Subject: Serving robot for our restaurants

Hello,

Our waiters spend much of each shift walking between kitchen and tables. We want a self-driving indoor robot that brings dishes on two trays, takes used ones back in a box, and shows advertising on a tall screen. A smaller touchscreen is for guests and staff. We expect to take 3,000 a year.

Each tray and the box must carry 10 kg, 30 kg in all. A 300 mm plate has to fit on a tray, and a 200 mm glass has to stand on it. The advertising screen should be at least 16 inch, upright, and the touchscreen at least 9 inch.

It drives at 1.2 m/s and must turn on the spot in a 550 mm aisle. It crosses 5 mm sills and takes 5 degree ramps both ways, fully loaded, on tile that may be wet (friction 0.3). Please stay under 1,250 mm high, so staff can see over it, and under 45 kg, so two people can carry it.

One charge must last 11 hours. The robot works indoors at 0 to 40 °C, protected to IP20, and a spilt drink must not reach the electrics. It has to see people and table legs, stop when it touches something, and have a stop button within a standing guest's reach. Our charging docks press on two contacts at the robot's back, centred 104 and 126 mm above the floor, and give 29.2 V at 8 A.

We aim for a factory cost of 2,600 euros, with tooling written off over three years. Our manufacturer covers machining, casting, forging, extrusion, sheet metal, welding, plastics and rubber moulding, springs, electronics and finishing, in house or through regular suppliers.

Kind regards,
Head of Operations

## Design

**What the dining room asks**

I count on 38 kg empty and 68 kg loaded. On a 5 degree ramp the slope pulls with 68 x 9.81 x sin 5° = 58 N. Rolling resistance at 0.015 adds 10 N, so driving up takes 68 N. Starting at 0.3 m/s² takes 88 N. The hard part is putting that force onto wet tile while 30 kg of dishes stands on a tall, narrow machine.

Turning in a 550 mm aisle calls for a nearly round base with its driven wheels in the middle. Mine is 435 wide and 450 long, and sweeps a circle of about 460 mm.

**One column for screen and trays**

Trays could hang between four corner posts. But the upright screen needs a backing at the front anyway, and rear posts would only stand between the guest and the plate. So I put one column at the front. The screen hangs before it, the trays reach back from it, and the head leans over them. From the side the robot is a C.

The column is two aluminium extrusions of 30 x 24 mm, 200 mm apart inside. Their front walls are 6 mm thick for M4 threads, and a fin carries the shells. One die serves both sides, because the profile turned end for end is its own mirror image. The payload of two trays puts 196 N x 172 mm = 34 N m into the pair, about 8 MPa.

Making deck and uprights of steel would add 3.0 and 3.6 kg and use up nearly all the mass margin, so both are aluminium. The base plate lies low and stays steel.

**Keeping both tyres on the floor**

With rigid wheels, a 5 mm sill under the front castor would lift the drive tyres by 5 x 146 / 278 = 2.6 mm, and the robot would stop. Each drive wheel therefore rides on a milled swing arm that pivots 90 mm ahead of the axle. It moves 8 mm down and 11 mm up. A spring and damper act 135 mm from the pivot.

The coil has 2.3 mm wire and a rate of 2.37 N/mm. Compressed from 94 to 65 mm it gives 69 N, or 69 x 135 / 90 = 103 N at the tyre. Motor, tyre and arm add some 29 N, so each tyre bears about 132 N, loaded or not. Payload goes to three sprung castors, one in front and two behind.

Thrust also turns the arm about its pivot, 63.5 mm above the floor, and shifts tyre load by 63.5 / 90 = 0.7 N per newton. The drive tyres' own rolling resistance, about 4 N, needs no grip, so the floor has to give 64 N. Climbing nose first needs a friction of 64 / (2 x (132 + 23)) = 0.21. Backing up needs 64 / (2 x (132 - 23)) = 0.29, only just under what wet tile gives. Stiffer coils would help there, but they would take load off the castors that hold the tall body level. A 15 x 4 mm spring-steel strip across both arms resists roll and leaves equal wheel movement free.

**Hub motors in a low base**

A geared motor with a belt would need a separate bearing housing for the wheel, and room under the deck. A hub motor in a 140 mm wheel needs neither. The ramp start asks 88 / 2 x 0.07 = 3.1 N m of each wheel, against 4 N m rated and 12 peak. At 1.2 m/s it turns at 164 rpm. Each wheel runs on two 6202 bearings, whose static rating of about 3.7 kN compares with 0.9 kN at full bump. The next wheel size, 165 mm, would already touch the floor of the lidar slot above it.

**Seeing, touching and stopping**

The lidar looks out through a 23 mm slot between base and body, over about 260 degrees. One depth camera looks up from the base, another down from the neck.

Below them the front half of the skirt slides back 4 mm on four shoulder screws and opens two switches. It leads the shell by about 4.5 mm, so a wall meets the skirt first.

The stop button sits in a dish on the head. One contact makes the drive brake. The other drops two relays about 2 s later, after the robot has stopped on a level floor, with no software between.

**Energy and wiring**

The dock's 29.2 V suits eight lithium iron phosphate cells: 25.6 V x 25 Ah = 640 Wh. At an average of 58 W that lasts 11.0 hours. The pack is low at the rear, behind a door that carries the two dock contacts.

Motor leads leave through the hollow shafts and hang in a loop, so the arms can move. Most leads from the base pass the deck in grommets, and those from the head climb down between screen plate and liner. Each socket on a bought unit takes only its own kind of plug.

Spills stay in a basin under the collecting box, sealed with foam. Silicone sleeves close the liner round the tray arms.

**What the cost aim decides**

At 3,000 a year the skin pays for injection moulds, which form bosses, laps and ribs in one shot; thermoformed shells would need these added by hand. There are 19 moulded plastic designs. The base is ABS. The trays and the outer shells of body and head, which take knocks and loads, are PC-ABS. Screen cover and top window are acrylic.

Fifteen sheet-metal designs are a different matter. A press tool for each would weigh on every robot, so they are laser cut and, where needed, bent on a brake. Swing arms are milled from 24 mm square bar, since a cast arm would need a die and still the same bores and axle seat. Motors, castors, dampers, screens, cameras, computer, drive and pack are catalogue parts.

**Building and servicing it**

The base plate comes first, with forks, posts, castors and servo drive. Then come the arms with their motors and struts. The deck arrives with the ring and column foot already on it, followed by boards, uprights, tray arms, screen and head frame. Shells close the base and the front, then come the liner and the rear band. Box well, trays, box and battery go in last.

For washing, a tray lifts just over 2 mm off its catches and pulls out. The battery slides out once the door's four screws and its own two are undone and its plug is pulled.

**Check against the brief**

None of the changes named below is in the model that follows; brakes, castors, touch strips, rear camera, pack and the larger base they need hold up its release.

Payload: 10 kg a level. The tray arm sees about 70 MPa, where S355 yields at 355, with a whole load over one arm, so the trays are met by calculation; how far the basin sags under a full box is to be tested.

Plate: met, with more than 10 mm to spare all round on a tray of 352 x 338 mm. Glass: met, with 221 mm clear on the lower tray. On the upper one a 200 mm glass can stand over 338 - 30 = 308 mm of the depth; the front 30 mm, where the liner leans in, takes only lower things.

Screens: met, 18.5 and 10.1 inch where 16 and 9 are asked. Aisle: met as modelled, 460 mm swept, which leaves 90 mm for a larger base and its clearance. Height: met, 1,108 mm of 1,250. Mass: met as modelled, 38 kg; the changes below must fit into the 7 kg left. Speed: met on motor rating, since 150 W at 4 N m is 37.5 rad/s, or 2.6 m/s.

Sill: to be tested; the castors give 5 mm. From a standstill on wet tile it fails: the front castor needs 180 x 15 / 20 = 135 N, the rear pair 2 x 110 x 15 / 20 = 165 N, and the tyres find only 2 x 0.3 x 132 / (1 - 0.3 x 0.7) = 100 N. It must take a run-up, whose speed is to be worked out, or get larger castor wheels. Ramp: climbing nose first is met by calculation, as even starting needs only 84 / (2 x (132 + 30)) = 0.26 of the tile's 0.3. Backing up on wet tile is to be tested: it needs 0.29 of the tile's 0.3, which leaves almost nothing for starting. The controller, whose map marks the ramps, therefore turns it on the level and climbs nose first. Driving down wet, braking is only about 0.2 m/s², so some 0.6 m from 0.5 m/s; before a ramp down the controller therefore slows it to 0.2 m/s, from which it stops in 0.2² / (2 x 0.2) = 0.1 m. Added mass makes this worse. At 45 kg empty and 75 kg loaded the slope pulls with 64 N, against 2 x 0.3 x 132 / (1 + 0.3 x 0.7) = 65 N from wet tile and 7 N of castor drag. That leaves 8 / 75 = 0.11 m/s², or over 1 m from 0.5 m/s, but 0.2² / (2 x 0.11) = 0.18 m from 0.2 m/s.

Run time: not shown. I get 11.0 hours with a new pack and nothing in hand, and the 58 W have yet to be measured; an aged pack will miss it. The pack must grow to cover ageing and the draw of brakes and rear camera. Aged to 80% it would need 58 x 11 / 0.8 = 798 Wh when new, a quarter more, before that draw; posts, deck and servo drive leave no room for this, so its bay must grow too. Dock contacts: met as modelled, centred at 104 and 126 mm, with 20 A terminals for 8 A; the touch strip on the rear skirt must leave a gap where the dock comes in. Temperature, IP20 and spills: to be tested. People and table legs: to be tested ahead and at the sides, and missed behind, where the lidar is blind over about 100 degrees. A third depth camera must look there; whether one covers both rear corners is to be checked. Stopping on touch: met only in part; the skirt senses only low contact in front, and from full speed the robot still needs 0.7 m, so the controller slows it first for what lidar and cameras see. Strips that brake the drive on touch must also line rear skirt, body and head. Trays come out for washing and can't well be wired, so for them the drive brakes when motor current jumps, which is to be tested. Stop button: reach is met, at the top of the head, 1.1 m up and near a standing adult's elbow. But pressed on a ramp, it lets the robot roll away once the relays drop; the brakes described below must cure that.

Cost: not costed; parts, assembly and tooling, the last spread over 9,000 robots, must be added up against 2,600 euros before release. Laser-cut sheet, a shared extrusion die and catalogue drives serve it.

Three weak spots must go. There is no parking brake, so the robot must not be switched off or left stopped on a ramp. Each hub motor needs a brake that closes by spring when power goes and, at 75 kg loaded, holds over 64 / 2 x 0.07 = 2.2 N m. It needs a hand release, so staff can push a dead robot away, and must not pitch the robot over if power fails at full speed. The soft suspension lets it nod: I estimate that 14 N forward at 1 m height tilts the empty robot 3.5 degrees, and about 30 N toward a front corner tips it. Up a ramp the loaded front castor lifts at an estimated 0.36 m/s², so the controller starts at 0.3 at most. Against tipping, two castors toward the front corners must replace the single one, no nearer the axle than it is now, and the rear pair must move back; the base must grow to hold them. That alone won't cure the nod: the empty robot's castors bear only 38 x 9.81 - 2 x 132 = 109 N, and with the front one touching down 132 mm ahead of the axle, 109 x 0.132 = 14 N m lifts the rear pair. The larger pack must put more weight on them, low down. Base size, room for brakes and pack, mass, nod, tipping forces, and grip and braking on the wet ramp have to be worked out anew and tested.

design.py (build123d, millimetres) builds the pieces and their assembly, and ends with product, the parts list, where each made piece names the folder of its shop programs. Its other words: bodies: what moves as one, the first standing still; joins: how the copies of a body hold; joints: a tree, each at 0 in the pose drawn; stops: copies that meet at the end of a range; loops: pins that close a linkage; followers: pushed along until they touch; rolls: how it runs on the floor; springs: their two ends; cables: drawn only; order: each copy with the way it comes from, and how far; show: about six seconds of the product at work; along: threaded on before the wire is fixed; bends: pressed aside as the other moves; in_place: wound, tied or threaded where it sits; carries: the load of its use; yearly: how many are made in a year; spec: the ratings, loads, sizes and flows of such a product; drives: what moves each axis; tools: tool points with their payload. Part 1 of 4:

FILE: design.py
"""Restaurant delivery and advertising robot: two hub-motor wheels, two trays, a box and two displays. The front is -y."""

import math
from bisect import bisect
from functools import cache
from itertools import accumulate

from build123d import *


X, Y, Z = Vector(1, 0, 0), Vector(0, 1, 0), Vector(0, 0, 1)
SIDES = (-1, 1)
BASED = (Align.CENTER, Align.CENTER, Align.MIN)
CLEAR = {3: 3.4, 3.5: 3.9, 4: 4.5, 5: 5.5, 6: 6.6}  # clearance holes
PRESS_NUT_HOLE = {4: 5.4, 5: 6.4}
STANDOFF_HOLE, SPRING_PIN = 4.2, (3.5, 8)

# ---------------------------------------------------------------- skin
WALL, BODY_WALL, THIN_WALL = 3, 4, 2.5
GAP = 0.25  # each piece stands back this far from a seam
LAP, LAP_PLAY = 3, 0.2  # how far shells overlap at a seam, and the play between their lips
SEAM = 15  # the widest line, where front and rear shells meet
DRAFT = math.tan(math.radians(1))
ROOF_FALL = 0.07
# Rows: height, half width, front, rear, fullness of the front and of the rear, fall toward the rear.
BODY = (
    (199, 206, -213, 216, 2.2, 2.2, 0), (240, 201.5, -207.5, 213, 2.2, 2.2, 0), (280, 199.5, -205, 211, 2.25, 2.2, 0),
    (335, 198, -203, 209, 2.3, 2.2, 0), (410, 196.5, -200.5, 204, 2.4, 2.2, 0), (510, 195, -197.5, 196, 2.55, 2.3, 0),
    (630, 192, -194, 184, 2.65, 2.4, 0), (765, 187, -190, 168, 2.8, 2.6, 0), (880, 180, -186, 154, 3.1, 2.8, 0),
    (950, 173, -184, 146, 3.75, 2.8, 0), (1000, 166, -183, 141, 4.35, 2.8, 0), (1040, 157, -180, 138, 4.5, 2.8, 0.01),
    (1068, 148, -170, 136, 4.5, 2.8, 0.04), (1085, 137, -148, 134, 4.5, 2.8, 0.06), (1095, 120, -112, 130, 4.3, 2.8, ROOF_FALL),
    (1100, 98, -70, 124, 4, 2.8, ROOF_FALL), (1102, 74, -28, 116, 3.8, 2.8, ROOF_FALL))
LIP = ((187, 198, -205, 208, 2.2, 2.2, 0), BODY[0])
SKIRT = ((24, 198, -207, 202, 2.2, 2.2, 0), (29, 205.5, -215, 209.5, 2.2, 2.2, 0), (37, 211.5, -221.5, 215.5, 2.2, 2.2, 0),
         (48, 215.5, -226, 219.5, 2.2, 2.2, 0), (63, 217.8, -228, 221.8, 2.2, 2.2, 0))
BASE = ((86, 213, -220, 218, 2.2, 2.2, 0), (150, 211.5, -218, 217, 2.2, 2.2, 0), (200, 208.5, -215, 215.5, 2.2, 2.2, 0), (285, 203, -210, 213, 2.2, 2.2, 0))
FLARE = ((56, 218.2, -223.5, 222, 2.2, 2.2, 0), BASE[0])
SLOT_FLOOR = ((146, 215, -221.5, 221, 2.2, 2.2, 0), (156, 210.5, -217, 216.5, 2.2, 2.2, 0), (163, 205, -211.5, 211, 2.2, 2.2, 0),
              (166.5, 197, -203.5, 203, 2.2, 2.2, 0), (168, 186, -192.5, 192, 2.2, 2.2, 0))
SKIRT_TOP, NECK_SEAM, HEAD_SEAM = 60, 870, 1030
SOLE_LINE, SOLE_STEP, CREASE_SEAM = 29.5, 1.2, (1.2, 0.5)  # the step round the skirt's sole; width and depth of the seam in the base's crease
# Edges seen from the side, as (y, z).
PANEL_EDGE = ((-222, 362), (-201, 373), (-182, 385), (-166, 404), (-156, 436), (-152, 520), (-151, 700),
              (-149, 870), (-142, 925), (-122, 975), (-89, 1025), (-52, 1072), (-26, 1115))
FACE_ARC = (-455, 400)  # from above: y of its centre, and its radius
RIM = 330
WING_EDGE = ((74, RIM), (37, 338), (12, 361), (-6, 406), (-29, 520), (-44, 650), (-53, 790),
             (-54, 890), (-44, 965), (-17, 1023), (15, 1052), (55, 1069), (105, 1075))
TRIM_TOP = ((36, 191), (62, 198), (80, 220), (98, 252), (120, 270), (160, 275))
TRIM_FOOT = ((42, 150), (68, 157), (88, 185), (108, 228), (128, 252), (165, 259))
# The lip behind the trim: its lower edge, and the rows of its face, which leans in toward that edge as a lead-in
TRIM_LIP_EDGE = ((100, 264), (160, 270))
TRIM_LIP_FACE = ((262, 200.5, -207, 207.5, 2.2, 2.2, 0), (280, 200, -207, 210.8, 2.2, 2.2, 0))
SLOT_BACK = ((62, -95), (146, 5), (240, 66))  # right half of the lidar slot's back wall, from above
# Liner rows: height, y in the middle, x and y at the edge, power of the curve between them.
LINER = ((322, -115, 194, -13, 2.4), (410, -115, 192, -16, 2.4), (520, -115, 189, -37, 2.1), (650, -115, 185, -47, 2), (790, -115, 179, -55, 2),
         (880, -114, 174, -56, 2), (950, -101, 168, -49, 2), (995, -74, 161, -35, 2), (1024, -38, 156, -18, 2), (1045, 4, 153, 3, 2),
         (1059, 48, 151, 32, 2.2), (1069, 95, 147, 74, 2.6), (1075, 150, 140, 135, 3))
LINER_Y = LINER[0][1]
FACE = Plane((0, -112, 1036), X, (0, -1, 1))  # the head's face, leaning back 45 degrees
ROOF = Plane((0, SEAM, BODY[-1][0]), X, (0, ROOF_FALL, 1))
BROW = Plane(ROOF.from_local_coords((0, -46, -1.8)), X, (0, -DRAFT, 1))  # the top of the head bezel
NOSE = Plane((0, -217, 127), X, (0, -math.cos(math.radians(20)), math.sin(math.radians(20))))
NECK = Plane((0, -173, 934), X, (0, -1, -1))
NECK_APEX = -160
PANEL_BEVEL, NOSE_BLEND, HEAD_BLEND = 2.5, 4, 3
SCREEN, SCREEN_Z = (230, 410), 653
HEAD_SCREEN, HEAD_GLASS, GLASS_V, FACE_CAMERA_V = (217, 136), (282, 187), -1, -85
TAPE_T, GLASS_T, HEAD_MODULE, FACE_CAMERA, COVER_WALL = 0.5, 1.5, (225, 145), (9, 5, 3), 3.5
GLASS_SINK = TAPE_T + GLASS_T
GLASS_SEAT = FACE.offset(-GLASS_SINK)  # the glass lies flush with the face
GRILLE, GRILLE_Y, GRILLE_Z, GRILLE_X, GRILLE_RIM = (104, 48), 8, 262, 204, 12
TOP_CAMERA_V, TOP_WINDOW_D = 40, 84  # along the roof from the seam
WINDOW_LEDGE, WINDOW_FOOT, WINDOW_FLANGE_D = 2.4, -4.2, 92
STOP_AT, STOP_SINK, TASK_KEY_V, TASK_KEY = (76, 0), 5, 92, (40, 7)
TRAY_TOPS, BOX_FLOOR, BOX_Y = (530, 783), 307, 52
BOX_FOOT, BOX_MOUTH, BOX_HEIGHT = (272, 238, 76), (304, 270, 92), 98
DOOR = (96, 192)  # half width and top
CONTACT, CONTACT_ZS, CONTACT_Y, CONTACT_PITCH, CONTACT_HOLE = (80, 10, 8), (104, 126), 211, 56, 6.5
SWITCH_PAD_Y, SWITCH_Z, SWITCH_X = 209, 226, 20
PANEL_HOLE = 16.6

# ---------------------------------------------------------------- chassis, all of it
WHEEL_R, TYRE_WIDTH, HALF_TRACK = 70, 48, 168
SHAFT_D, SHAFT_FLATS = 15, 12
PLATE_Z, PLATE_T, PLATE_R = 30, 5, 198
PLATE_TOP = PLATE_Z + PLATE_T
DECK_Z, DECK_T = 191, 5
DECK_TOP = DECK_Z + DECK_T
ARM_X, ARM_SIZE, ARM_Z, PIVOT_Y, DAMPER_Y, SWING = 123, 24, 63.5, -90, 45, (-5, 7)
PIVOT_D, BUSH_D, BUSH_FLANGE, DAMPER_PIN_D, EYE_WIDTH = 10, 12, 1, 6, 10
ARM_TOP, AXLE_FLAT_Z = ARM_Z + ARM_SIZE / 2, WHEEL_R + SHAFT_FLATS / 2
CAP_T, CAP_LENGTH, CAP_PITCH = 12, 44, (12, 30)
FORK_WALL, FORK_WIDTH, FORK_HEIGHT, FORK_ENDS, FORK_SCREW_YS, FORK_PIN_YS = 4, 34.5, 42, (-15, 43), (0, 28), (-10, 38)  # along y from the pivot
CLEVIS_WIDTH, CLEVIS_HEIGHT, CLEVIS_ENDS, CLEVIS_SCREW_YS, DAMPER_TOP, PISTON_Z = 19, 26, (-15, 15), (-8, 8), 173, 77
DAMPER_STROKE = [(DAMPER_Y - PIVOT_Y) * math.sin(math.radians(angle)) for angle in SWING]
SPRING_FOOT, SPRING_LENGTH, SPRING_FREE, SPRING_D, SPRING_WIRE, BUFFER = 86, 65, 94, 26.5, 2.3, (16, 23)
DAMPER_D, COLLAR, COLLAR_PILOT = 18, (30, 6), (21, 2)
EYE_D = 13  # the damper's eye passes through the M18 x 1 threads of collar and lock nut
ROLL_BAR, ROLL_BAR_Y = (275, 15, 4), PIVOT_Y - 24
CASTORS = ((0, -150), (-88, 128), (88, 128))
SKID, SKID_AT, SKID_HOLE, SKID_CHAMFER = (16, 20), (0, 186), 12, 2
CASTOR_R, CASTOR_TRAIL, CASTOR_TOP, CASTOR_OPENING = 25, 18, 66, 50
CASTOR_STROKE, CASTOR_SLIDER, CASTOR_SPRING = (0, 5), (13, 9), (10, 3.5, 23)  # the slider's length and height; the spring's diameter, wall and length
BRIDGE_T, HEAVY, LIGHT = 4, 3, 2  # the gauges of the brackets
BENT_S355 = "cold-forming steel S355MC, EN 10149-2"
CRADLE_TOP, BRIDGE_TOP = CASTOR_TOP + HEAVY, CASTOR_TOP + BRIDGE_T
POST, POST_X, FRONT_POST_Y, REAR_POST_Y, POST_HOLE = 16, 85, -25, 157, 17
LEAD_IN = 0.5
PACK, PACK_REAR, PACK_EAR_Z, DOOR_SCREW_ZS = (150, 205, 116), REAR_POST_Y + POST / 2, 126, (98, 168)
DRIVE, DRIVE_Y = (150, 31, 97), -75
LIDAR_Y, LIDAR_Z, LIDAR_TURRET = -150, 135, 42
DEPTH_CAMERA, CAMERA_PITCH, WINDOW, WINDOW_T = (90, 25, 25), 45, (86, 18), 2
BUMP, LUG_Y, BUMP_SPRING_X, BUMP_SPRING_LENGTH, BUMP_SWITCH_X, BUMP_SWITCH_Y = 4, -147, 94, 22, 115, -131
BUMP_SWITCH, BUMP_SWITCH_PITCH, GUIDE_SLOT = (28, 18, 10), 22, (6.5, BUMP + 5.9)
COMPUTER_EAR, PACK_EAR, SPEAKER_EAR, TRAY_CAMERA_EAR = 3.5, 3, 2.5, 1.5  # how thick they are
SHELL_BRACKET_X, SHELL_BRACKET_Y, SHELL_BRACKET_ZS, SHELL_BRACKET_YS = 156, -122, (96, 132), (-102, -84)
REAR_WINDOW, REAR_WINDOW_Z = (104, 66, 10), 244
CRADLE_EAR_Y, REAR_BRACKET_Y, SPEAKER_X, SPEAKER_PITCH = PACK_REAR + 2 * HEAVY, 174, 178, 84
BOARD_T, BOARD_Z = 1.6, DECK_Z + 12
POWER_BOARD, POWER_BOARD_AT = (180, 90), (-62, 66)
CONTROL_BOARD, CONTROL_BOARD_AT = (60, 90), (66, 66)
COMPUTER, COMPUTER_Y = (120, 96, 34), -62

# ---------------------------------------------------------------- column, all of it
UPRIGHT_X, UPRIGHT_Y, UPRIGHT_TOP = (100, 130), (-129, -105), 945
FIN_X, FIN_Y, FIN_T, FIN_HOLE_X, FIN_NUT_X, BOLT_Y, FRONT_TAP_X = 150.5, -112, 3, 145, 140, -120, 117
FOOT_BOLT_ZS, TRAY_BOLT_ZS, STAY_BOLT_ZS = (225, 305), (-12, 36), (860, 923)
FOOT_PIN_ZS, TRAY_PIN_ZS = (212, 292), (-2, 26)
# Front shell and liner are each located at one height; their other screws float, for shrinkage and heat.
SHELL_BOSS_HOLES, LINER_SCREW_SLOTS = {260: 5.5, 460: 5.5, 720: CLEAR[3.5], 850: 5.5}, {400: 1.5, 660: 0, 935: 1.5}
SHELL_BOSS_ZS, LINER_SCREW_ZS = list(SHELL_BOSS_HOLES), list(LINER_SCREW_SLOTS)
PLATE_SCREW_ZS, HEAD_SCREW_ZS = (429, 888), (912, 934)
SHEET_Y = UPRIGHT_Y[0] - LIGHT  # front face of the display plate and the head bracket
DISPLAY = (255, 431, 14)
BEZEL_TAB_Y, BEZEL_FLOAT, BEZEL_EAR, BEZEL_RIB, BEZEL_RIB_ZS, SCREEN_GAP = -168, 1.8, (24, 889), (128.2, 1.8), (480, 780), 0.8  # an ear's width and top; a rib's inner face and root
HEAD_SHELF, STAY_KNEE, STAY_FLANGE_X, STAY_FLANGE_YS, STAY_SCREW_X = 1080, 905, 121, (-26, 60), 112
TRAY_ARM_Z, TRAY_DEPTH, TRAY_RIM, MAT_T = -26, 32, 2.5, 1.5  # from the top of the mat
TRAY_ARM_X, TRAY_ARM_END, TRAY_FLOOR = UPRIGHT_X[0] - HEAVY / 2, 170, -MAT_T - THIN_WALL
TRAY_CATCH_Y, TRAY_CATCH, ARM_SEAL_WALL, ARM_SEAL_YS = 150, 2.2, 2, (UPRIGHT_Y[1], -95.5)
WELL_SEAL, WELL_GAP = 3, 2.1  # the foam strip round the box well, and the gap that squeezes it
MIC_BOARD_D, MIC_RING_D, MIC_BOARD_Z = 72, 60, HEAD_SHELF - LIGHT + 12
TRAY_CAMERAS, TRAY_CAMERA = ((-123, 720), (-114, 948)), (44, 20)  # (y, z) of their ears
WELL_POST, ANTENNA_AT = 100, (-40, -18)


def pairs(*spots):
    """Each spot and its mirror image across the middle."""
    return [(side * x, *rest) for x, *rest in spots for side in SIDES]


def corners(centre, across, along):
    return [(centre[0] + i * across / 2, centre[1] + j * along / 2) for i in SIDES for j in SIDES]


def shifted(at, spots):
    return [(at[0] + x, at[1] + y) for x, y in spots]


# Hole patterns
BRIDGE_HOLES = pairs(*((71, CASTORS[0][1] + k * 9) for k in SIDES))
CRADLE_HOLES = pairs((89, 5), (89, 35))
FORK_HOLES, FORK_PINS = (pairs(*((ARM_X, PIVOT_Y + y) for y in ys)) for ys in (FORK_SCREW_YS, FORK_PIN_YS))
CLEVIS_HOLES = pairs(*((ARM_X, DAMPER_Y + y) for y in CLEVIS_SCREW_YS))
SHELL_BRACKET_HOLES = pairs(*((SHELL_BRACKET_X, y) for y in SHELL_BRACKET_YS))
FRONT_POSTS, REAR_POSTS = pairs((POST_X, FRONT_POST_Y)), pairs((POST_X, REAR_POST_Y))
DRIVE_HOLES = pairs((60, DRIVE_Y))
GUIDES, GUIDE_THREAD = pairs((70, -174), (141, -118)), 6  # the shoulder screws, whose tips come up beside the shell brackets
SKIRT_HOLES = pairs((45, 180), (151, 108))
BUMP_SWITCH_HOLES = pairs(*((BUMP_SWITCH_X + k * BUMP_SWITCH_PITCH / 2, BUMP_SWITCH_Y) for k in SIDES))
LIDAR_HOLES = corners((0, LIDAR_Y), 44, 40)
RING_HOLES = pairs((45, -84), (112, -18))
FOOT_HOLES = pairs((78, -112))
SPEAKER_FOOT_HOLES = pairs((160, GRILLE_Y - 28), (160, GRILLE_Y + 28))
WELL_POSTS = pairs((120, 8), (96, 128))
COMPUTER_HOLES = corners((0, COMPUTER_Y), COMPUTER[0] + 10, COMPUTER[1] - 30)
POWER_HOLES = [(-22, k * (POWER_BOARD[1] / 2 - 5)) for k in SIDES] + corners((0, 0), POWER_BOARD[0] - 10, POWER_BOARD[1] - 10)
CONTROL_HOLES = corners((0, 0), CONTROL_BOARD[0] - 10, CONTROL_BOARD[1] - 10)
MIC_HOLES = [(24 * math.cos(math.radians(a)), 24 * math.sin(math.radians(a))) for a in (90, 210, 330)]
TOP_CAMERA_Y = ROOF.from_local_coords((0, TOP_CAMERA_V)).Y
DECK_STANDOFFS = [(at[0] + x, at[1] + y) for at, holes in ((POWER_BOARD_AT, POWER_HOLES), (CONTROL_BOARD_AT, CONTROL_HOLES)) for x, y in holes]
HEAD_STANDOFFS = [(x, TOP_CAMERA_Y + y) for x, y in MIC_HOLES]
TOP_CAMERA_HOLES = pairs((10, TOP_CAMERA_Y))
COVER_BOSSES, SHELF_HOLES = (pairs(*((STAY_SCREW_X, y) for y in ys)) for ys in ((-14, 52), (4, 36)))
TRAY_BOSSES = pairs((76, -30), (76, 100))
DECK_PORTS, DECK_PORT, LIGHT_PORT, LIGHT_PORT_D = pairs((93, 7)), (32, 22, 8), (48, -178), 7  # cable ways
# The same for upright faces, as (x, z)
BASE_FRONT_BOSSES = pairs(*((SHELL_BRACKET_X, z) for z in SHELL_BRACKET_ZS))
BASE_REAR_LOW, BASE_REAR_HIGH, BAND_HOLES = pairs((114, 98)), pairs((62, SWITCH_Z)), pairs((62, 290))
DISPLAY_HOLES = corners((0, SCREEN_Z), 180, 340)
CABLE_CLIPS = [(x, z) for x in (-56, 61) for z in (440, SCREEN_Z, 860)]
BEZEL_BOSSES, BEZEL_EARS, HEAD_BOSSES = pairs((30, 396)), pairs((108, 879)), pairs((120, 957), (120, 979))
# Connectors on the boards, about each board's middle
POWER_TERMINALS = {"battery": (-3.5, 36.5), "button": (32, 37), "dock": (50, 37), "charge": (69, 37),
                   "drive": (-35, -37), "stop": (14, -39), "computer": (38, -38), "control": (64, -39)}
CONTROL_TERMINALS = {"computer": (-9, -38), "drive": (9, -38), "supply": (-24, -14), "battery": (-24, 22),
                     "right bumper": (23, -20), "left bumper": (23, -6), "light": (23, 14)}
MIC_TERMINALS = {"computer": (0, -31), "key": (0, 32)}
FUSE_PEG, BATTERY_PEGS = (-14.25, 18.6), pairs((10.73, 1.85))  # the latter about the Mini-Fit Sr header


# ---------------------------------------------------------------- shared shapes
def aim(at, way):
    """A place whose z points along way."""
    return Location(Plane(origin=at, z_dir=way))


def section(z, half, front, rear, n_front, n_rear, fall):
    """A level outline of two superellipse halves, which lean in from the seam by the draft."""
    edges = []
    for depth, n in ((front - SEAM, n_front), (rear - SEAM, n_rear)):
        lean = DRAFT * abs(depth)
        turns = [k * math.pi / 400 for k in range(401)]
        rise = [abs(math.sin(t)) ** (2 / n) if 0 < k < 400 else 0 for k, t in enumerate(turns)]
        fine = [((half - lean * r) * math.copysign(abs(math.cos(t)) ** (2 / n), math.cos(t)), SEAM + depth * r, z - fall * depth * r)
                for t, r in zip(turns, rise)]
        run = [0, *accumulate(map(math.dist, fine, fine[1:]))]
        spots = [(bisect(run, s := run[-1] * k / 16) - 1, s) for k in range(1, 16)]
        points = [fine[0], *(Vector(fine[i]) + (Vector(fine[i + 1]) - fine[i]) * ((s - run[i]) / (run[i + 1] - run[i])) for i, s in spots), fine[-1]]
        ways = [Vector(-lean, way * depth, -way * fall * depth).normalized() * (run[-1] / 16) for way in (1, -1)]
        edges.append(Edge.make_spline(points, ways, parameters=list(range(17)), scale=False))
    return Wire(edges)


def even(rows, count):
    """Rows at even steps, on curves that pass through the given ones and never overshoot them; each with its rates of change."""
    steps = [math.hypot(b[0] - a[0], max(abs(v - u) for u, v in zip(a[1:4], b[1:4]))) for a, b in zip(rows, rows[1:])]
    rates = [[(v - u) / h for u, v in zip(a, b)] for a, b, h in zip(rows, rows[1:], steps)]
    slopes = [rates[0], *([2 * p * q / (p + q) if p * q > 0 else 0 for p, q in zip(a, b)] for a, b in zip(rates, rates[1:])), rates[-1]]
    for i in range(count):
        s, k = i * sum(steps) / (count - 1), 0
        while k < len(steps) - 1 and s > steps[k]:
            s, k = s - steps[k], k + 1
        t, h, ends = s / steps[k], steps[k], list(zip(rows[k], rows[k + 1], slopes[k], slopes[k + 1]))
        yield ([(1 + 2 * t) * (1 - t) ** 2 * a + t * (1 - t) ** 2 * h * p + t * t * (3 - 2 * t) * b + t * t * (t - 1) * h * q for a, b, p, q in ends],
               [6 * t * (1 - t) * (b - a) / h + (1 - t) * (1 - 3 * t) * p + t * (3 * t - 2) * q for a, b, p, q in ends])


@cache
def skin(rows, depth, count, square_above=1e4):
    """The solid that lies depth under the loft through rows. Rows over square_above sink square to the surface, the others level."""
    wires = []
    for (z, half, front, rear, *rest), (dz, dhalf, *_) in even(rows, count):
        lean = math.atan2(-dhalf, dz) if z > square_above else 0
        inset = depth * math.cos(lean)
        wires.append(section(z - depth * math.sin(lean), half - inset, front + inset, rear - inset, *rest))
    return Solid.make_loft(wires)


@cache
def body(depth):
    """Body and head, with the lip at the foot and the flat face."""
    return skin(BODY, depth, 44, 600).fuse(skin(LIP, depth, 2)).split(FACE.offset(-depth), Keep.BOTTOM)


@cache
def base(depth):
    return skin(BASE, depth, 6).fuse(skin(FLARE, depth, 2))


def slab(x=(-400, 400), y=(-400, 400), z=(-100, 1300)):
    return Solid.make_box(x[1] - x[0], y[1] - y[0], z[1] - z[0], Plane((x[0], y[0], z[0])))


@cache
def beside(edge, rest, level_ends=None):
    """A cutter right across the robot: an edge seen from the side, closed by straight lines through rest."""
    with BuildPart() as cutter:
        with BuildSketch(Plane.YZ):
            with BuildLine():
                if len(edge) < 4:
                    Polyline(*edge)
                else:
                    add(Edge.make_spline(list(edge), level_ends, parameters=[0, *accumulate(map(math.dist, edge, edge[1:]))], scale=False))
                Polyline(edge[-1], *rest, edge[0])
            make_face()
        extrude(amount=320, both=True)
    return cutter.part


def panel_zone(grow=0):
    """All that is black, in front of the panel's edge."""
    return beside(PANEL_EDGE, ((PANEL_EDGE[-1][0], 1250), (-350, 1250), (-350, PANEL_EDGE[0][1]))).moved(Pos(0, grow, -grow))


def face_zone(grow=0):
    """The panel zone, whose top follows the arc of the glass"""
    y, radius = FACE_ARC
    return panel_zone(grow) & Solid.make_cone(radius + grow, radius + 30 + grow, 400, Plane((0, y, 800)))


def bay(grow=0):
    """The open rear, behind the wings and under the head."""
    edge = tuple((y - grow, z + grow * (z - 700) / 370) for y, z in WING_EDGE)
    return beside(edge, ((350, edge[-1][1]), (350, edge[0][1])), ((-1, 0), (1, 0)))


def above(edge, lift=0):
    """All that lies over a trim line."""
    return beside(edge, ((350, edge[-1][1]), (350, 1250), (-350, 1250), (-350, edge[0][1])), ((1, 0), (1, 0))).moved(Pos(0, -lift, lift))


def pillar(at, way, radius, length=70):
    """A round core or boss with draft: its tip at at, growing along way."""
    return Solid.make_cone(radius, radius + DRAFT * length, length, Plane(origin=at, z_dir=way))


def bore(at, way, d, length):
    return Solid.make_cylinder(d / 2, length, Plane(origin=at, z_dir=way))


def pilot(at, way, length, screw=3.5):
    """The hole for a thread-forming screw: about 0.8 d where it grips, with half the usual draft."""
    return Solid.make_cone(0.425 * screw, 0.425 * screw - 0.55 * DRAFT * length, length, Plane(origin=at, z_dir=way))


def boss(at, way, length=60, screw=3.5):
    return Solid.make_cone(0.95 * screw, 0.95 * screw + 0.55 * DRAFT * length, length, Plane(origin=at, z_dir=way)) - pilot(at, way, length, screw)


def well(at, way, depth, wall=WALL, length=60):
    """The recess for a screw's head, whose floor lies on at; depth under its visible face."""
    return pillar(Vector(at) + way * (wall - depth), way, 4.6 + depth, length)


def holes(plane, spots, d, depth):
    """Holes into a plane of the piece being built, at spots in that plane."""
    with Locations(plane), Locations(*spots):
        Cylinder(d / 2, depth, align=(Align.CENTER, Align.CENTER, Align.MAX), mode=Mode.SUBTRACT)


def level(z):
    return Plane.XY.offset(z)


def facing(y):
    """An upright plane that looks forward: its spots are (x, z)."""
    return Plane.XZ.offset(-y)


def folded(line, t):
    """The section of a bent sheet: line is its middle, the inner radius one thickness."""
    points = [Vector(p) for p in line]
    normals = [Z.cross(b - a).normalized() for a, b in zip(points, points[1:])]
    shifts = [(a + b) / (1 + a.dot(b)) * t / 2 for a, b in zip([normals[0], *normals], [*normals, normals[-1]])]
    with BuildSketch(mode=Mode.PRIVATE) as shape:
        with BuildLine():
            Polyline(*(p + s for p, s in zip(points, shifts)), *(p - s for p, s in zip(points[::-1], shifts[::-1])), close=True)
        make_face()
        for p, s, a, b in zip(points[1:], shifts[1:], normals, normals[1:]):
            turn = math.copysign(1, a.cross(b).Z)
            fillet(shape.vertices().sort_by_distance(p + s * turn)[0], t)
            fillet(shape.vertices().sort_by_distance(p - s * turn)[0], 2 * t)
    return shape.sketch


def strip(line, t, plane, start, end):
    """A bent strip of that section on plane, from start to end along the plane's normal."""
    return Solid.extrude((plane.offset(start) * folded(line, t)).face(), plane.z_dir * (end - start))


def both_sides(half):
    """A line through the middle, from its right half."""
    return [(-x, y) for x, y in half[::-1]] + list(half)


def squircle(width, height, n=3.6):
    turns = [(k + 0.5) * math.pi / 20 for k in range(40)]
    bulge = lambda v: math.copysign(abs(v) ** (2 / n), v)
    return Face(Wire([Edge.make_spline([(width / 2 * bulge(math.cos(t)), height / 2 * bulge(math.sin(t))) for t in turns], periodic=True)]))


def behind(plane, depth):
    """A plane like this one, depth behind the wall's inner face, straight behind the opening."""
    return Plane(plane.origin + Y * (WALL / -plane.z_dir.Y), X, plane.z_dir).offset(-depth)


BASE_CAMERA, NECK_CAMERA = (behind(plane, WINDOW_T + 1 + DEPTH_CAMERA[2]) for plane in (NOSE, NECK))  # their back faces


# ---------------------------------------------------------------- skirt and base shells
@cache
def skirt_form(depth):
    form = skin(SKIRT, depth, 8, 0) & slab(z=(SKIRT[0][0] + depth - 1e-3 * (not depth), 100)) if depth else skin(SKIRT, 0, 8, 0)
    return form.cut(*(well((x, y, PLATE_Z), -Z, depth, length=12) for x, y in SKIRT_HOLES))


def skirt_openings(travel):
    """Floor openings for the plate's middle, the castors and the wheels."""
    with BuildSketch(level(SKIRT[0][0] - 5), mode=Mode.PRIVATE) as opening:
        Circle(150)
        with Locations(*CASTORS):
            Circle(CASTOR_OPENING + travel / 2)
        with Locations(*pairs((HALF_TRACK - 13, -travel / 2))):
            RectangleRounded(TYRE_WIDTH + 32, 2 * WHEEL_R - 4 + travel, 8)
    return Solid.extrude(opening.sketch.face(), Z * 30)


def sole_step():
    return slab(z=(0, SOLE_LINE)) - skin(SKIRT, SOLE_STEP, 8)


def crease_seam():
    width, depth = CREASE_SEAM
    return slab(z=(BASE[0][0] - width / 2, BASE[0][0] + width / 2)) - base(depth)


def make_bumper():
    """The front half of the skirt. It slides back on four shoulder screws; its lugs bear on the springs and switches.
    It stands further out than its stroke, so that a wall meets it, and the base plate behind it, before the shell."""
    floor = SKIRT[0][0]
    with BuildPart() as bumper:
        add(skirt_form(0))
        add(skirt_form(WALL), mode=Mode.SUBTRACT)
        add(slab(y=(-400, SEAM - BUMP - GAP), z=(0, SKIRT_TOP - 2 * GAP)), mode=Mode.INTERSECT)
        add([skirt_openings(BUMP), sole_step()], mode=Mode.SUBTRACT)
        slots = [(x, y - BUMP / 2) for x, y in GUIDES]
        with BuildSketch(level(floor + 1)), Locations(*slots):  # pads that slide under the plate
            RectangleRounded(GUIDE_SLOT[0] + 3.5, GUIDE_SLOT[1] + 3.5, 4.5)
        extrude(amount=PLATE_Z - floor - 1.2)
        with BuildSketch(level(floor)), Locations(*slots):
            RectangleRounded(*GUIDE_SLOT, 2.75)
        extrude(amount=10, mode=Mode.SUBTRACT)
        for side in SIDES:
            with BuildSketch(level(floor + 1)), Locations((side * 105, LUG_Y - 1.4)):
                Rectangle(34, 2.8)
            extrude(amount=21, taper=0.6)
    return bumper.part


def make_rear_skirt():
    with BuildPart() as skirt:
        add(skirt_form(0))
        add(skirt_form(WALL), mode=Mode.SUBTRACT)
        add(slab(y=(SEAM + GAP, 400), z=(0, SKIRT_TOP - 2 * GAP)), mode=Mode.INTERSECT)
        add([skirt_openings(0), sole_step()], mode=Mode.SUBTRACT)
        holes(level(PLATE_Z), SKIRT_HOLES, CLEAR[4], WALL)
        holes(level(PLATE_Z), [SKID_AT], SKID[0] + 3, 10)
    return skirt.part


@cache
def base_front_form(depth):
    """The base with the camera's nose: a bulge, cut off by a face that looks up and is rounded at its edge."""
    top = 146
    with BuildPart() as nose:
        for y, upper, lower, foot, radius in ((-236, 56, 39, 124, 10), (-190, 84, 67, 72, 22)):
            with BuildSketch(facing(y)) as outline:
                Polygon(*both_sides([(upper - 1.2 * depth, top - 0.5 - depth - DRAFT * (-190 - y)), (lower - 1.2 * depth, foot + 1.35 * depth)])[::-1],
                        align=None)
                fillet(outline.vertices().group_by(Axis.Y)[0], radius - depth)
        loft()
    face = lambda z: NOSE.origin.Y + (z - NOSE.origin.Z) * NOSE.y_dir.Y / NOSE.y_dir.Z + depth / NOSE.y_dir.Z
    roof = top + 0.8 * depth
    cutter = beside(((face(90), 90), (face(roof), roof), (-260, roof + 1)), ((-260, 90),))
    form = (base(depth).fuse(nose.part) - cutter).solid()
    return form.fillet(NOSE_BLEND - depth, form.faces().filter_by(NOSE)[0].edges().filter_by_position(Axis.Z, 0, top - 6))


def rim_bevel(rows, z, way):
    """Leans a level rim inward behind a narrow land, so that it leaves the core"""
    low, high = rows
    z, half, front, rear, *rest = (a + (b - a) * (z - low[0]) / (high[0] - low[0]) for a, b in zip(low, high))
    return Solid.make_loft([section(z + way * rise, half + out, front - out, rear + out, *rest) for rise, out in ((0.3, 1), (-0.9, -5))])


def make_base_front():
    foot, top = SKIRT_TOP + 2 * GAP, TRIM_FOOT[0][1] - GAP
    with BuildPart() as shell:
        add(base_front_form(0))
        add(base_front_form(WALL), mode=Mode.SUBTRACT)
        add(slab(y=(-400, SEAM - GAP), z=(foot, top)), mode=Mode.INTERSECT)
        add([rim_bevel(FLARE, foot, -1), rim_bevel(BASE[:2], top, 1), crease_seam()], mode=Mode.SUBTRACT)
        add(base(WALL / 2) & slab(y=(SEAM - LAP - GAP, 400)), mode=Mode.SUBTRACT)  # laps over the rear shell
        add([boss((x, SHELL_BRACKET_Y, z), -Y) & base(WALL / 2) for x, z in BASE_FRONT_BOSSES])
        with BuildSketch(facing(NOSE.origin.Y + 12)), Locations((0, NOSE.origin.Z)):
            SlotOverall(82, 12)
        extrude(amount=30, mode=Mode.SUBTRACT)
    return shell.part


def pad(width, height, y, z, depth):
    """A flat recess in a rear face, depth under its surface."""
    with BuildPart(mode=Mode.PRIVATE) as recess:
        for at, grow in ((y - depth, 0), (y + 20, (20 + depth) / 4)):
            with BuildSketch(facing(at)), Locations((0, z)):
                RectangleRounded(width + 2 * (depth + grow), height + 2 * (depth + grow), 6 + depth + grow)
        loft()
    return recess.part


REAR_WELLS = [(x, CRADLE_EAR_Y, z) for x, z in BASE_REAR_LOW] + [(x, REAR_BRACKET_Y, z) for x, z in BASE_REAR_HIGH]
DOOR_WELLS = pairs(*((POST_X, PACK_REAR, z) for z in DOOR_SCREW_ZS))


@cache
def base_rear_form(depth):
    return base(depth).cut(pad(74, 28, SWITCH_PAD_Y, SWITCH_Z, depth), *(well(at, Y, depth) for at in REAR_WELLS))


def doorway(grow):
    with BuildPart(mode=Mode.PRIVATE) as opening:
        with BuildSketch(facing(100)):
            RectangleRounded(2 * (DOOR[0] + grow), 2 * (DOOR[1] + grow), 8 + grow)
        extrude(amount=-160)
    return opening.part


BASE_LAP, BODY_LAP = (SKIRT_TOP + 3, TRIM_FOOT[0][1] - 8), (DECK_Z + 16, RIM + 22)
BAND_KEY, BAND_LIFT = (RIM - 24, RIM - 16), 8  # the rear band rises this far as it leaves the trim and its laps


def make_base_rear():
    """It rises toward the rear, round the battery door; switch and charge socket sit over the door"""
    with BuildPart() as shell:
        add(base_rear_form(0))
        add(base_rear_form(WALL), mode=Mode.SUBTRACT)
        add(slab(y=(SEAM + GAP, 400), z=(SKIRT_TOP + 2 * GAP, 400)), mode=Mode.INTERSECT)
        add([above(TRIM_FOOT, -GAP), doorway(GAP)], mode=Mode.SUBTRACT)
        add(crease_seam(), mode=Mode.SUBTRACT)
        add(doorway(LAP + GAP) - base(WALL / 2 + LAP_PLAY / 2), mode=Mode.SUBTRACT)  # a ledge for the door
        add((base(WALL / 2 + LAP_PLAY) - base(WALL - LAP_PLAY / 2)) & slab(y=(SEAM - LAP, SEAM + 2 * GAP), z=BASE_LAP))
        add([bore(at, Y, CLEAR[4], WALL) for at in REAR_WELLS], mode=Mode.SUBTRACT)
        holes(facing(SWITCH_PAD_Y - WALL), pairs((SWITCH_X, SWITCH_Z)), PANEL_HOLE, WALL)
    return shell.part


@cache
def door_form(depth):
    return base(depth).cut(pad(CONTACT[0] + 8, 38, CONTACT_Y, sum(CONTACT_ZS) / 2, depth), *(well(at, Y, depth) for at in DOOR_WELLS))


CONTACT_HOLES = pairs(*((CONTACT_PITCH / 2, z) for z in CONTACT_ZS))
TERMINAL_T, TERMINAL_REACH, TERMINAL_BARREL = 0.8, 8, 8


def make_battery_door():
    with BuildPart() as door:
        add(door_form(0))
        add(door_form(WALL), mode=Mode.SUBTRACT)
        add(doorway(LAP - GAP) & slab(z=(SKIRT_TOP + 2 * GAP, 400)), mode=Mode.INTERSECT)
        add(base(WALL / 2 - LAP_PLAY / 2) - doorway(-GAP), mode=Mode.SUBTRACT)  # its lip lies on the shell's ledge
        add(crease_seam(), mode=Mode.SUBTRACT)
        add([bore(at, Y, CLEAR[4], WALL) for at in DOOR_WELLS], mode=Mode.SUBTRACT)
        holes(facing(CONTACT_Y - WALL), CONTACT_HOLES, CLEAR[3], WALL)
        with BuildSketch(facing(190)):
            with Locations((0, DOOR_SCREW_ZS[1])), GridLocations(10, 0, 9, 1):  # air outlet
                SlotOverall(22, 3.5, rotation=90)
            with Locations(*((TERMINAL_REACH / 2, z) for z in CONTACT_ZS)):  # each lead is screwed straight to its bar here
                SlotOverall(TERMINAL_REACH + 10, 8)
        extrude(amount=-40, mode=Mode.SUBTRACT)
    return door.part


def slot_outline(depth):
    """The lidar slot from above, with its back wall moved back by depth."""
    with BuildSketch(mode=Mode.PRIVATE) as outline:
        Polygon(*both_sides([*SLOT_BACK, (300, SLOT_BACK[-1][1]), (300, -300)])[::-1], align=None)
        if depth:
            offset(amount=depth, kind=Kind.INTERSECTION)
    return outline.sketch.face()


def slot_wedge(depth):
    """The slot's room from floor to deck; the back wall leans by its draft."""
    return Solid.make_loft([(level(z) * slot_outline(depth + (z - DECK_Z) * 2 * DRAFT)).outer_wire() for z in (135, 290)], True)


@cache
def ring_form(depth):
    return skin(BASE, depth, 6) - (slot_wedge(depth) - skin(SLOT_FLOOR, depth, 7, 0))


VENTS = [(side * (28 + 8 * i), 174 + 5.5 * j) for side in SIDES for i in range(4) for j in range(3)]


def ring_pilots():
    return [pilot((x, y, DECK_Z), -Z, 10) for x, y in RING_HOLES]


RING_RIBS = pairs((25, 216), (55, 205), (78, 197), (95, 196))  # angle from the front and inner radius, about the middle of the seam


def ring_ribs():
    """They reach down behind the base's shells, and back their top edges"""
    with BuildPart(mode=Mode.PRIVATE) as ribs:
        with BuildSketch(level(SLOT_FLOOR[-1][0])), Locations((0, SEAM)):
            for angle, inner in RING_RIBS:
                with PolarLocations(inner + 15, 1, angle - 90):
                    Rectangle(30, 2)
        extrude(amount=-24, taper=0.6)
    return ribs.part


def make_ring():
    """Floor and back wall of the lidar slot, and the trim that climbs from its ends round the rear."""
    with BuildPart() as ring:
        add(ring_form(0))
        add(ring_form(WALL), mode=Mode.SUBTRACT)
        flange = Solid.extrude(level(DECK_Z - WALL) * (slot_outline(17) - slot_outline(1.5)).face(), Z * 10)
        add(flange & slab(x=(-125, 125), y=(-150, 100)))
        add([pillar((x, y, DECK_Z - 12), Z, 3.5, 10) for x, y in RING_HOLES])
        add(ring_ribs() & ring_form(WALL / 2))
        add(above(TRIM_FOOT, GAP), mode=Mode.INTERSECT)
        add(ring_ribs() & base(WALL + 0.3) & slab(z=(0, TRIM_FOOT[0][1] + 2 * GAP)))
        add(above(TRIM_TOP), mode=Mode.SUBTRACT)
        add(ring_pilots(), mode=Mode.SUBTRACT)
        holes(level(DECK_Z), [(0, LIDAR_Y)], LIDAR_TURRET + 3, 40)
        holes(facing(SLOT_BACK[0][1] - 3), VENTS, 3, 6)
    return ring.part


# ---------------------------------------------------------------- body and head shells
def grille_opening(grow):
    with BuildPart(mode=Mode.PRIVATE) as opening:
        run, radius = (GRILLE[0] - GRILLE[1]) / 2, GRILLE[1] / 2 + grow
        with BuildSketch(Plane.YZ), Locations((GRILLE_Y, GRILLE_Z)):
            SlotOverall(GRILLE[0] + 2 * grow, 2 * radius)
            edge = [(-run - 1, radius - 0.05), (SEAM - GRILLE_Y, radius + 0.45), (run + 1, radius - 0.05)]  # draft toward the seam
            Polygon(*edge[::-1], *((y, -z) for y, z in edge), align=None)
        extrude(amount=300, both=True)
    return opening.part


SHELL_BOSSES = pairs(*((FIN_HOLE_X, FIN_Y - FIN_T, z) for z in SHELL_BOSS_ZS))


@cache
def body_wall():
    return body(0) - body(BODY_WALL)


def make_front_shell():
    with BuildPart() as shell:
        add(body_wall())
        add(slab(y=(-400, SEAM - GAP), z=(DECK_Z + GAP, HEAD_SEAM - GAP)), mode=Mode.INTERSECT)
        lip = body(BODY_WALL / 2 + LAP_PLAY) - body(BODY_WALL - LAP_PLAY / 2)  # backs the rear band's ends, and has a notch for their keys
        add([lip & slab(y=(SEAM - 2 * GAP, SEAM + LAP), z=zs) for zs in ((BODY_LAP[0], BAND_KEY[0] - 2 * GAP), (BAND_KEY[1] + BAND_LIFT, BODY_LAP[1]))])
        for cutter in (panel_zone(GAP), bay(), grille_opening(2 * GAP)):
            add(cutter, mode=Mode.SUBTRACT)
        chamfer(shell.edges().sort_by(SortBy.LENGTH)[-2:], PANEL_BEVEL)  # the rim round the black panel
        add(Compound([boss(at, -Y) for at in SHELL_BOSSES]) & body(BODY_WALL / 2))
    return shell.part


BAND_WELLS = [(x, REAR_BRACKET_Y, z) for x, z in BAND_HOLES]


def band_rebate(depth):
    """Where the band's ends lap over the front shell; a key is left standing in each"""
    return [body(depth) & slab(y=(0, SEAM + LAP + GAP), z=zs) for zs in ((100, BAND_KEY[0]), (BAND_KEY[1], 500))]


def over_trim_lip(lift=0):
    """All that lies over the lip's lower edge."""
    (start, _), (_, foot) = TRIM_LIP_EDGE
    return beside(TRIM_LIP_EDGE, ((350, foot), (350, RIM), (start, RIM))).moved(Pos(0, 0, lift))


def make_rear_band():
    """Its lip reaches down behind the ring's trim, and backs it round the rear"""
    with BuildPart() as band:
        add(body_wall())
        add(slab(y=(SEAM + GAP, 400), z=(100, 500)), mode=Mode.INTERSECT)
        add(above(TRIM_TOP, GAP) + (skin(TRIM_LIP_FACE, 0, 2) & over_trim_lip()), mode=Mode.INTERSECT)
        for cutter in (bay(), grille_opening(2 * GAP)):
            add(cutter, mode=Mode.SUBTRACT)
        add(band_rebate(BODY_WALL / 2 - LAP_PLAY / 2), mode=Mode.SUBTRACT)
        add(Compound([well(at, Y, WALL) for at in BAND_WELLS]) & body(BODY_WALL / 2))
        add([well(at, Y, 0) for at in BAND_WELLS] + [bore(at, Y, CLEAR[4], WALL) for at in BAND_WELLS], mode=Mode.SUBTRACT)
    return band.part


@cache
def roof_form(depth):
    """The head with a dish that guards the stop button."""
    with BuildPart() as dish:
        with BuildSketch(ROOF.offset(-STOP_SINK - depth)), Locations(STOP_AT):
            Circle(16 + depth / 2)
        extrude(amount=12, taper=-35)
    return body(depth) - dish.part


COVER_LUGS, COVER_LUG = pairs((150.5, -60), (151.4, -30)), (6.5, 2.8, 6)  # width, thickness and reach under the seam


def make_head_cover():
    with BuildPart() as cover:
        add(roof_form(0))
        add(roof_form(BODY_WALL), mode=Mode.SUBTRACT)
        add(slab(z=(HEAD_SEAM + GAP, 1200)), mode=Mode.INTERSECT)
        for cutter in (face_zone(GAP), bay()):
            add(cutter, mode=Mode.SUBTRACT)
        add(Compound([boss((x, y, HEAD_SHELF), Z) for x, y in COVER_BOSSES]) & body(BODY_WALL / 2))
        with BuildPart(mode=Mode.PRIVATE) as lugs:  # they reach down inside the wings
            with BuildSketch(level(HEAD_SEAM + 24)), Locations(*COVER_LUGS):
                Rectangle(*COVER_LUG[:2])
            extrude(amount=-24 - COVER_LUG[2], taper=0.6)
        add(lugs.part & body(BODY_WALL / 2))
        holes(ROOF, [(0, TOP_CAMERA_V)], TOP_WINDOW_D + 0.6, 6)
        holes(ROOF.offset(-WINDOW_LEDGE), [(0, TOP_CAMERA_V)], WINDOW_FLANGE_D + 0.8, 3)
        holes(ROOF, [STOP_AT], PANEL_HOLE, 12)
        with BuildSketch(ROOF), Locations((0, TASK_KEY_V)):
            SlotOverall(TASK_KEY[0] - 3, TASK_KEY[1] - 2.5)
        extrude(amount=-6, mode=Mode.SUBTRACT)
    return cover.part


@cache
def head_form(depth):
    """The head with the recess in its neck: the camera looks out of its ceiling, down along its floor. The recess's lip and the face's edge are rounded."""
    apex = NECK.origin.Z + NECK.origin.Y - NECK_APEX
    with BuildPart() as recess:
        for y, radius in ((NECK_APEX + depth, 1), (NECK_APEX - 32, 9)):
            out = NECK_APEX - y
            top, foot = apex + out + 1.41 * depth, apex - 3 - 1.35 * out - 1.68 * depth
            with BuildSketch(facing(y)) as outline:
                Polygon(*both_sides([(41 + 0.12 * out + 1.05 * depth, top), (42 + 0.68 * out + 1.3 * depth, foot)])[::-1], align=None)
                fillet(outline.vertices(), radius + depth / 3)
        loft()
    form = (body(depth) - recess.part).split(BROW.offset(-depth), Keep.BOTTOM)
    if depth:
        return form.split(GLASS_SEAT.offset(-depth), Keep.BOTTOM)
    lip = form.faces().sort_by(SortBy.AREA)[-1].inner_wires()[0]
    return form.solid().fillet(HEAD_BLEND, lip.edges() + form.faces().filter_by(FACE)[0].edges())

def glass_rebate():
    """The seat of the head glass; its lower wall is bevelled to leave the mould"""
    (width, height), slope = HEAD_GLASS, 1.3
    return Solid.make_loft([(GLASS_SEAT.offset(rise) * Pos(0, GLASS_V - slope * rise / 2) * squircle(width + 0.6 + rise / 4, height + 0.6 + slope * rise)).outer_wire()
                            for rise in (0, 2 * GLASS_SINK)], True)


def make_head_bezel():
    with BuildPart() as bezel:
        add(head_form(0))
        add(head_form(WALL), mode=Mode.SUBTRACT)
        add(slab(z=(NECK_SEAM + GAP, 1200)), mode=Mode.INTERSECT)
        add(face_zone(-GAP), mode=Mode.INTERSECT)
        add(Compound([boss((x, SHEET_Y, z), -Y) for x, z in HEAD_BOSSES]) & head_form(WALL / 2))
        add(glass_rebate(), mode=Mode.SUBTRACT)
        with BuildSketch(facing(0)):  # the display's opening, with a notch for the face camera
            for width, low, high in ((HEAD_MODULE[0], -HEAD_MODULE[1] / 2, HEAD_MODULE[1] / 2), (FACE_CAMERA[0], FACE_CAMERA_V - FACE_CAMERA[1] / 2, 0)):
                foot, top = (GLASS_SEAT.from_local_coords((0, v)).Z for v in (low - WALL - 0.4, high + 0.4))
                with Locations((0, (foot + top) / 2)):
                    Rectangle(width + 0.8, top - foot)
        extrude(amount=200, mode=Mode.SUBTRACT)
        with BuildSketch(facing(-150)), Locations((0, NECK.origin.Z)):
            SlotOverall(76, 10)
        extrude(amount=40, mode=Mode.SUBTRACT)
    return bezel.part


BEZEL_DEPTH, BEZEL_WALL = COVER_WALL + 0.2, 2.5
DISPLAY_FRONT = SHEET_Y - DISPLAY[2]


def make_display_cover():
    """The clear, curved pane over the advertising display."""
    with BuildPart() as cover:
        add(body(0))
        add(body(COVER_WALL), mode=Mode.SUBTRACT)
        add(slab(z=(300, NECK_SEAM - GAP)), mode=Mode.INTERSECT)
        add(panel_zone(-GAP), mode=Mode.INTERSECT)
    return cover.part


def funnel(depth):
    """From the flat screen out to the curved pane."""
    with BuildPart(mode=Mode.PRIVATE) as hollow:
        with BuildSketch(facing(DISPLAY_FRONT - SCREEN_GAP + (0 if depth else 2))), Locations((0, SCREEN_Z)):
            Rectangle(SCREEN[0] + 2 * depth, SCREEN[1] + 2 * depth)
        extrude(amount=70, taper=-1)
    return hollow.part


def bezel_wells(depth):
    return [well((x, SHEET_Y, z), -Y, depth, BEZEL_WALL) for x, z in BEZEL_EARS]


def make_display_bezel():
    """It is screwed to the uprights by two ears behind the head bezel, and to the display plate's tongue below.
    Its side ribs bear on that plate, so a push goes into the frame; it touches the display nowhere."""
    (ear_width, ear_top), (rib_x, rib_root), (rib_foot, rib_top) = BEZEL_EAR, BEZEL_RIB, BEZEL_RIB_ZS
    with BuildPart() as bezel:
        add(body(BEZEL_DEPTH))
        add(body(BEZEL_DEPTH + BEZEL_WALL) - [funnel(BEZEL_WALL), *bezel_wells(BEZEL_WALL)], mode=Mode.SUBTRACT)
        ears = [slab(x=(x - ear_width / 2, x + ear_width / 2), z=(300, ear_top)) for x, z in BEZEL_EARS]
        add(slab(z=(300, NECK_SEAM - GAP)).fuse(*ears), mode=Mode.INTERSECT)
        add(panel_zone(-GAP).fuse(funnel(BEZEL_WALL + 1), *bezel_wells(BEZEL_WALL + 0.5)), mode=Mode.INTERSECT)
        add([funnel(0), *bezel_wells(0)], mode=Mode.SUBTRACT)
        holes(facing(SHEET_Y - BEZEL_WALL), BEZEL_EARS, CLEAR[4], BEZEL_WALL)
        add(Compound([boss((x, BEZEL_TAB_Y, z), -Y) for x, z in BEZEL_BOSSES]) & body(BEZEL_DEPTH + BEZEL_WALL / 2))
        with BuildPart(mode=Mode.PRIVATE) as ribs:
            with BuildSketch(facing(SHEET_Y - 28)), Locations(*pairs((rib_x + rib_root / 2, (rib_foot + rib_top) / 2))):
                Rectangle(rib_root, rib_top - rib_foot)
            extrude(amount=-28, taper=0.55)
        add(ribs.part & body(BEZEL_DEPTH + 0.3))
    return bezel.part


@cache
def hollow(depth):
    """The room behind the liner, grown by depth."""
    wires = []
    for (z, middle, x_edge, y_edge, power), (dz, dy, *_) in even(LINER, 38):
        lean, points = math.atan2(dy, dz), []
        for x in range(-200, 201, 25):
            reach = min(abs(x), x_edge) / x_edge
            slope = (y_edge - middle) * power * reach ** (power - 1) / x_edge
            y = middle + (y_edge - middle) * reach ** power + slope * max(abs(x) - x_edge, 0)
            points.append((x, y - depth * math.cos(lean) * math.hypot(1, slope), z + depth * math.sin(lean)))
        rear = [(x, 330, points[0][2]) for x in (200, -200)]
        wires.append(Wire([Edge.make_spline(points, parameters=list(range(17))), *Wire.make_polygon([points[-1], *rear, points[0]], close=False).edges()]))
    return Solid.make_loft(wires)


LINER_WELLS = pairs(*((FIN_NUT_X, FIN_Y, z) for z in LINER_SCREW_ZS))
ARM_SEAL = (HEAVY + 2 * ARM_SEAL_WALL, TRAY_FLOOR - TRAY_ARM_Z + 2 * ARM_SEAL_WALL)
LINER_SPRUE = (0, TRAY_CAMERAS[0][0], 800)
TRAY_CAMERA_HOLES = pairs(*((TRAY_CAMERA[0] / 2 + 5, y, z) for y, z in TRAY_CAMERAS))


@cache
def liner_form(depth):
    return hollow(depth).fuse(*(well(at, Y, depth, length=75) for at in LINER_WELLS))


def make_liner():
    with BuildPart() as liner:
        add(liner_form(WALL))
        add(slab(z=(RIM - 3 - WALL, WING_EDGE[-1][1] - 0.5)), mode=Mode.INTERSECT)
        add(body(BODY_WALL + 0.8), mode=Mode.INTERSECT)
        add(liner_form(0), mode=Mode.SUBTRACT)
        add(Compound([boss(at, Y, 30, 2.2) for at in TRAY_CAMERA_HOLES]) - hollow(WALL / 2))
        add(pillar(LINER_SPRUE, Y, 2, 6))
        with BuildSketch(facing(FIN_Y)):
            for x, y, z in LINER_WELLS:
                with Locations((x, z)):
                    SlotOverall(CLEAR[4] + LINER_SCREW_SLOTS[z], CLEAR[4], rotation=90) if LINER_SCREW_SLOTS[z] else Circle(CLEAR[4] / 2)
        extrude(amount=-WALL, mode=Mode.SUBTRACT)
        with BuildSketch(facing(0)):
            with Locations(*pairs(*((TRAY_ARM_X, z + (TRAY_ARM_Z + TRAY_FLOOR) / 2) for z in TRAY_TOPS))):  # each tray arm passes here in its seal
                RectangleRounded(*(size - 0.6 for size in ARM_SEAL), ARM_SEAL_WALL - 0.3)
            with Locations(*((0, z) for y, z in TRAY_CAMERAS)):
                RectangleRounded(TRAY_CAMERA[0] + 0.6, TRAY_CAMERA[1] + 0.6, 5.3)
        extrude(amount=130, mode=Mode.SUBTRACT)
    return liner.part


def tub(sizes, depth):
    """A rounded tub through sizes: (width, length, corner, height) from the floor up, grown by depth."""
    with BuildPart(mode=Mode.PRIVATE) as shape:
        for k, (width, length, corner, z) in enumerate(sizes):
            with BuildSketch(level(z - depth * (k < len(sizes) - 1))), Locations((0, BOX_Y)):
                RectangleRounded(width + 2 * depth, length + 2 * depth, corner + depth)
        loft(ruled=True)
    return shape.part


def grown(size, by, z):
    return size[0] + 2 * by, size[1] + 2 * by, size[2] + by, z


WELL_FEET = [(x, y, DECK_TOP + WELL_POST) for x, y in WELL_POSTS]


@cache
def well_form(depth):
    """All that lies under the floor of the lowest level."""
    recess = tub((grown(BOX_FOOT, 1.5, BOX_FLOOR), grown(BOX_FOOT, 9, RIM + 5)), depth)
    return slab(z=(250, RIM - 1 - depth)).cut(recess, *(well(at, Z, depth, length=20) for at in WELL_FEET))


@cache
def well_outline(gap):
    """What lies gap inside the shells and the liner, at the height of the rim."""
    z, half, front, rear, *rest = next(row for row in BODY if row[0] > RIM - 10)
    with BuildSketch(mode=Mode.PRIVATE) as outline:
        add(Face(section(0, half - BODY_WALL - gap, front, rear - BODY_WALL - gap, *rest)))
        add(level(-RIM) * hollow(-gap).intersect(level(RIM)).faces()[0], mode=Mode.INTERSECT)
    return outline.sketch


def make_box_well():
    """A tight basin that catches what is spilt; a foam strip seals its edge."""
    with BuildPart() as floor:
        add(well_form(0))
        add(well_form(WALL), mode=Mode.SUBTRACT)
        with BuildSketch(level(280)):
            add(well_outline(WELL_GAP))
        extrude(amount=70, mode=Mode.INTERSECT)
        add([bore(at, Z, CLEAR[4], WALL) for at in WELL_FEET], mode=Mode.SUBTRACT)
        holes(level(BOX_FLOOR), [(0, BOX_Y)], 16, 0.8)  # clears the scar of the box's sprue
    return floor.part


def make_well_seal():
    with BuildPart() as seal:
        with BuildSketch(level(RIM - 1 - WALL)):
            add(well_outline(WELL_GAP - WELL_SEAL))
            add(well_outline(WELL_GAP), mode=Mode.SUBTRACT)
        extrude(amount=WALL, dir=Z)
    return seal.part


@cache
def box_form(depth):
    """The room inside the collecting box, grown by depth; its rim steps out."""
    top, wall = BOX_FLOOR + BOX_HEIGHT, THIN_WALL
    return tub((grown(BOX_FOOT, -8, BOX_FLOOR + wall), grown(BOX_FOOT, -wall, BOX_FLOOR + 10), grown(BOX_MOUTH, -9, top - 28),
                grown(BOX_MOUTH, -4.5, top - 22), grown(BOX_MOUTH, -wall, top + 2)), depth)


def make_box():
    with BuildPart() as box:
        add(box_form(THIN_WALL))
        add(box_form(0), mode=Mode.SUBTRACT)
        split(bisect_by=level(BOX_FLOOR + BOX_HEIGHT), keep=Keep.BOTTOM)
    return box.part


@cache
def grille_form(depth):
    """A crowned cap with a raised rim, about its own z; the bracket's face is z = 0."""
    height, crown = GRILLE_X - SPEAKER_X, 300
    drum = lambda sink: Solid.make_cylinder(crown - sink - depth, 100, Plane((0, -50, height - crown), X, Y))
    with BuildPart() as cap:
        with BuildSketch(level(10)):
            SlotOverall(GRILLE[0] - 2 * depth, GRILLE[1] - 2 * depth)
        extrude(amount=height, taper=1)
        add(drum(0), mode=Mode.INTERSECT)
    with BuildPart() as field:
        with BuildSketch(level(10)):
            SlotOverall(GRILLE[0] - 14 + 2 * depth, GRILLE[1] - 14 + 2 * depth)
        extrude(amount=height, taper=-3)
        add(drum(1.2), mode=Mode.SUBTRACT)
    return cap.part - field.part


def make_grille():
    with BuildPart() as grille:
        add(grille_form(0))
        add(grille_form(2), mode=Mode.SUBTRACT)
        split(bisect_by=level(GRILLE_RIM), keep=Keep.TOP)
        add([boss((x, 0, 0), Z, 24) - (slab(z=(15, 40)) - grille_form(1)) for x in (-SPEAKER_PITCH / 2, SPEAKER_PITCH / 2)])
        holes(level(40), [(5 * i + 2.5 * (j % 2), 5 * j) for j in range(-2, 3) for i in range(-6, 7 - j % 2)], 2.4, 22)
    return grille.part


# ---------------------------------------------------------------- trays, about the top of the mat
TRAY_SIZE, TRAY_SEAM = (352, 338), -7


def tray_outline(inset, front_inset=None):
    """Four arcs with round corners; the front one follows the liner."""
    front, rear = LINER_Y + 1.5, LINER_Y + 1.5 + TRAY_SIZE[1]
    front_inset = inset if front_inset is None else front_inset
    with BuildSketch(mode=Mode.PRIVATE) as outline:
        with Locations((0, front + 250)):
            Circle(250 - front_inset, mode=Mode.ADD)
        for x, y, radius in ((TRAY_SIZE[0] / 2 - 420, 5, 420), (420 - TRAY_SIZE[0] / 2, 5, 420), (0, rear - 260, 260)):
            with Locations((x, y)):
                Circle(radius - inset, mode=Mode.INTERSECT)
        ends = outline.vertices().group_by(Axis.Y)
        fillet(ends[-1], 120 - inset)
        fillet(outline.vertices().sort_by(Axis.Y)[:2], 24 - front_inset)
    return outline.sketch.face()


def dish(rows):
    return Solid.make_loft([(level(z) * tray_outline(*insets)).outer_wire() for z, *insets in rows], True)


@cache
def tray_form(depth):
    return dish(((-12, depth - 0.2), (TRAY_RIM - depth, depth + 0.3))) - dish(((-MAT_T - depth, 3.2 - depth), (TRAY_RIM + 2, 2.4 - depth)))


def arm_notches(way):
    """Where the arms enter the tray, open upward or downward"""
    with BuildPart(mode=Mode.PRIVATE) as notches:
        with BuildSketch(level(THIN_WALL - TRAY_DEPTH + 0.3 if way > 0 else TRAY_FLOOR)), Locations(*pairs((TRAY_ARM_X, -92))):
            Rectangle(HEAVY + 2, 30)
        extrude(amount=way * (24 if way > 0 else 4), taper=-3)
    return notches.part
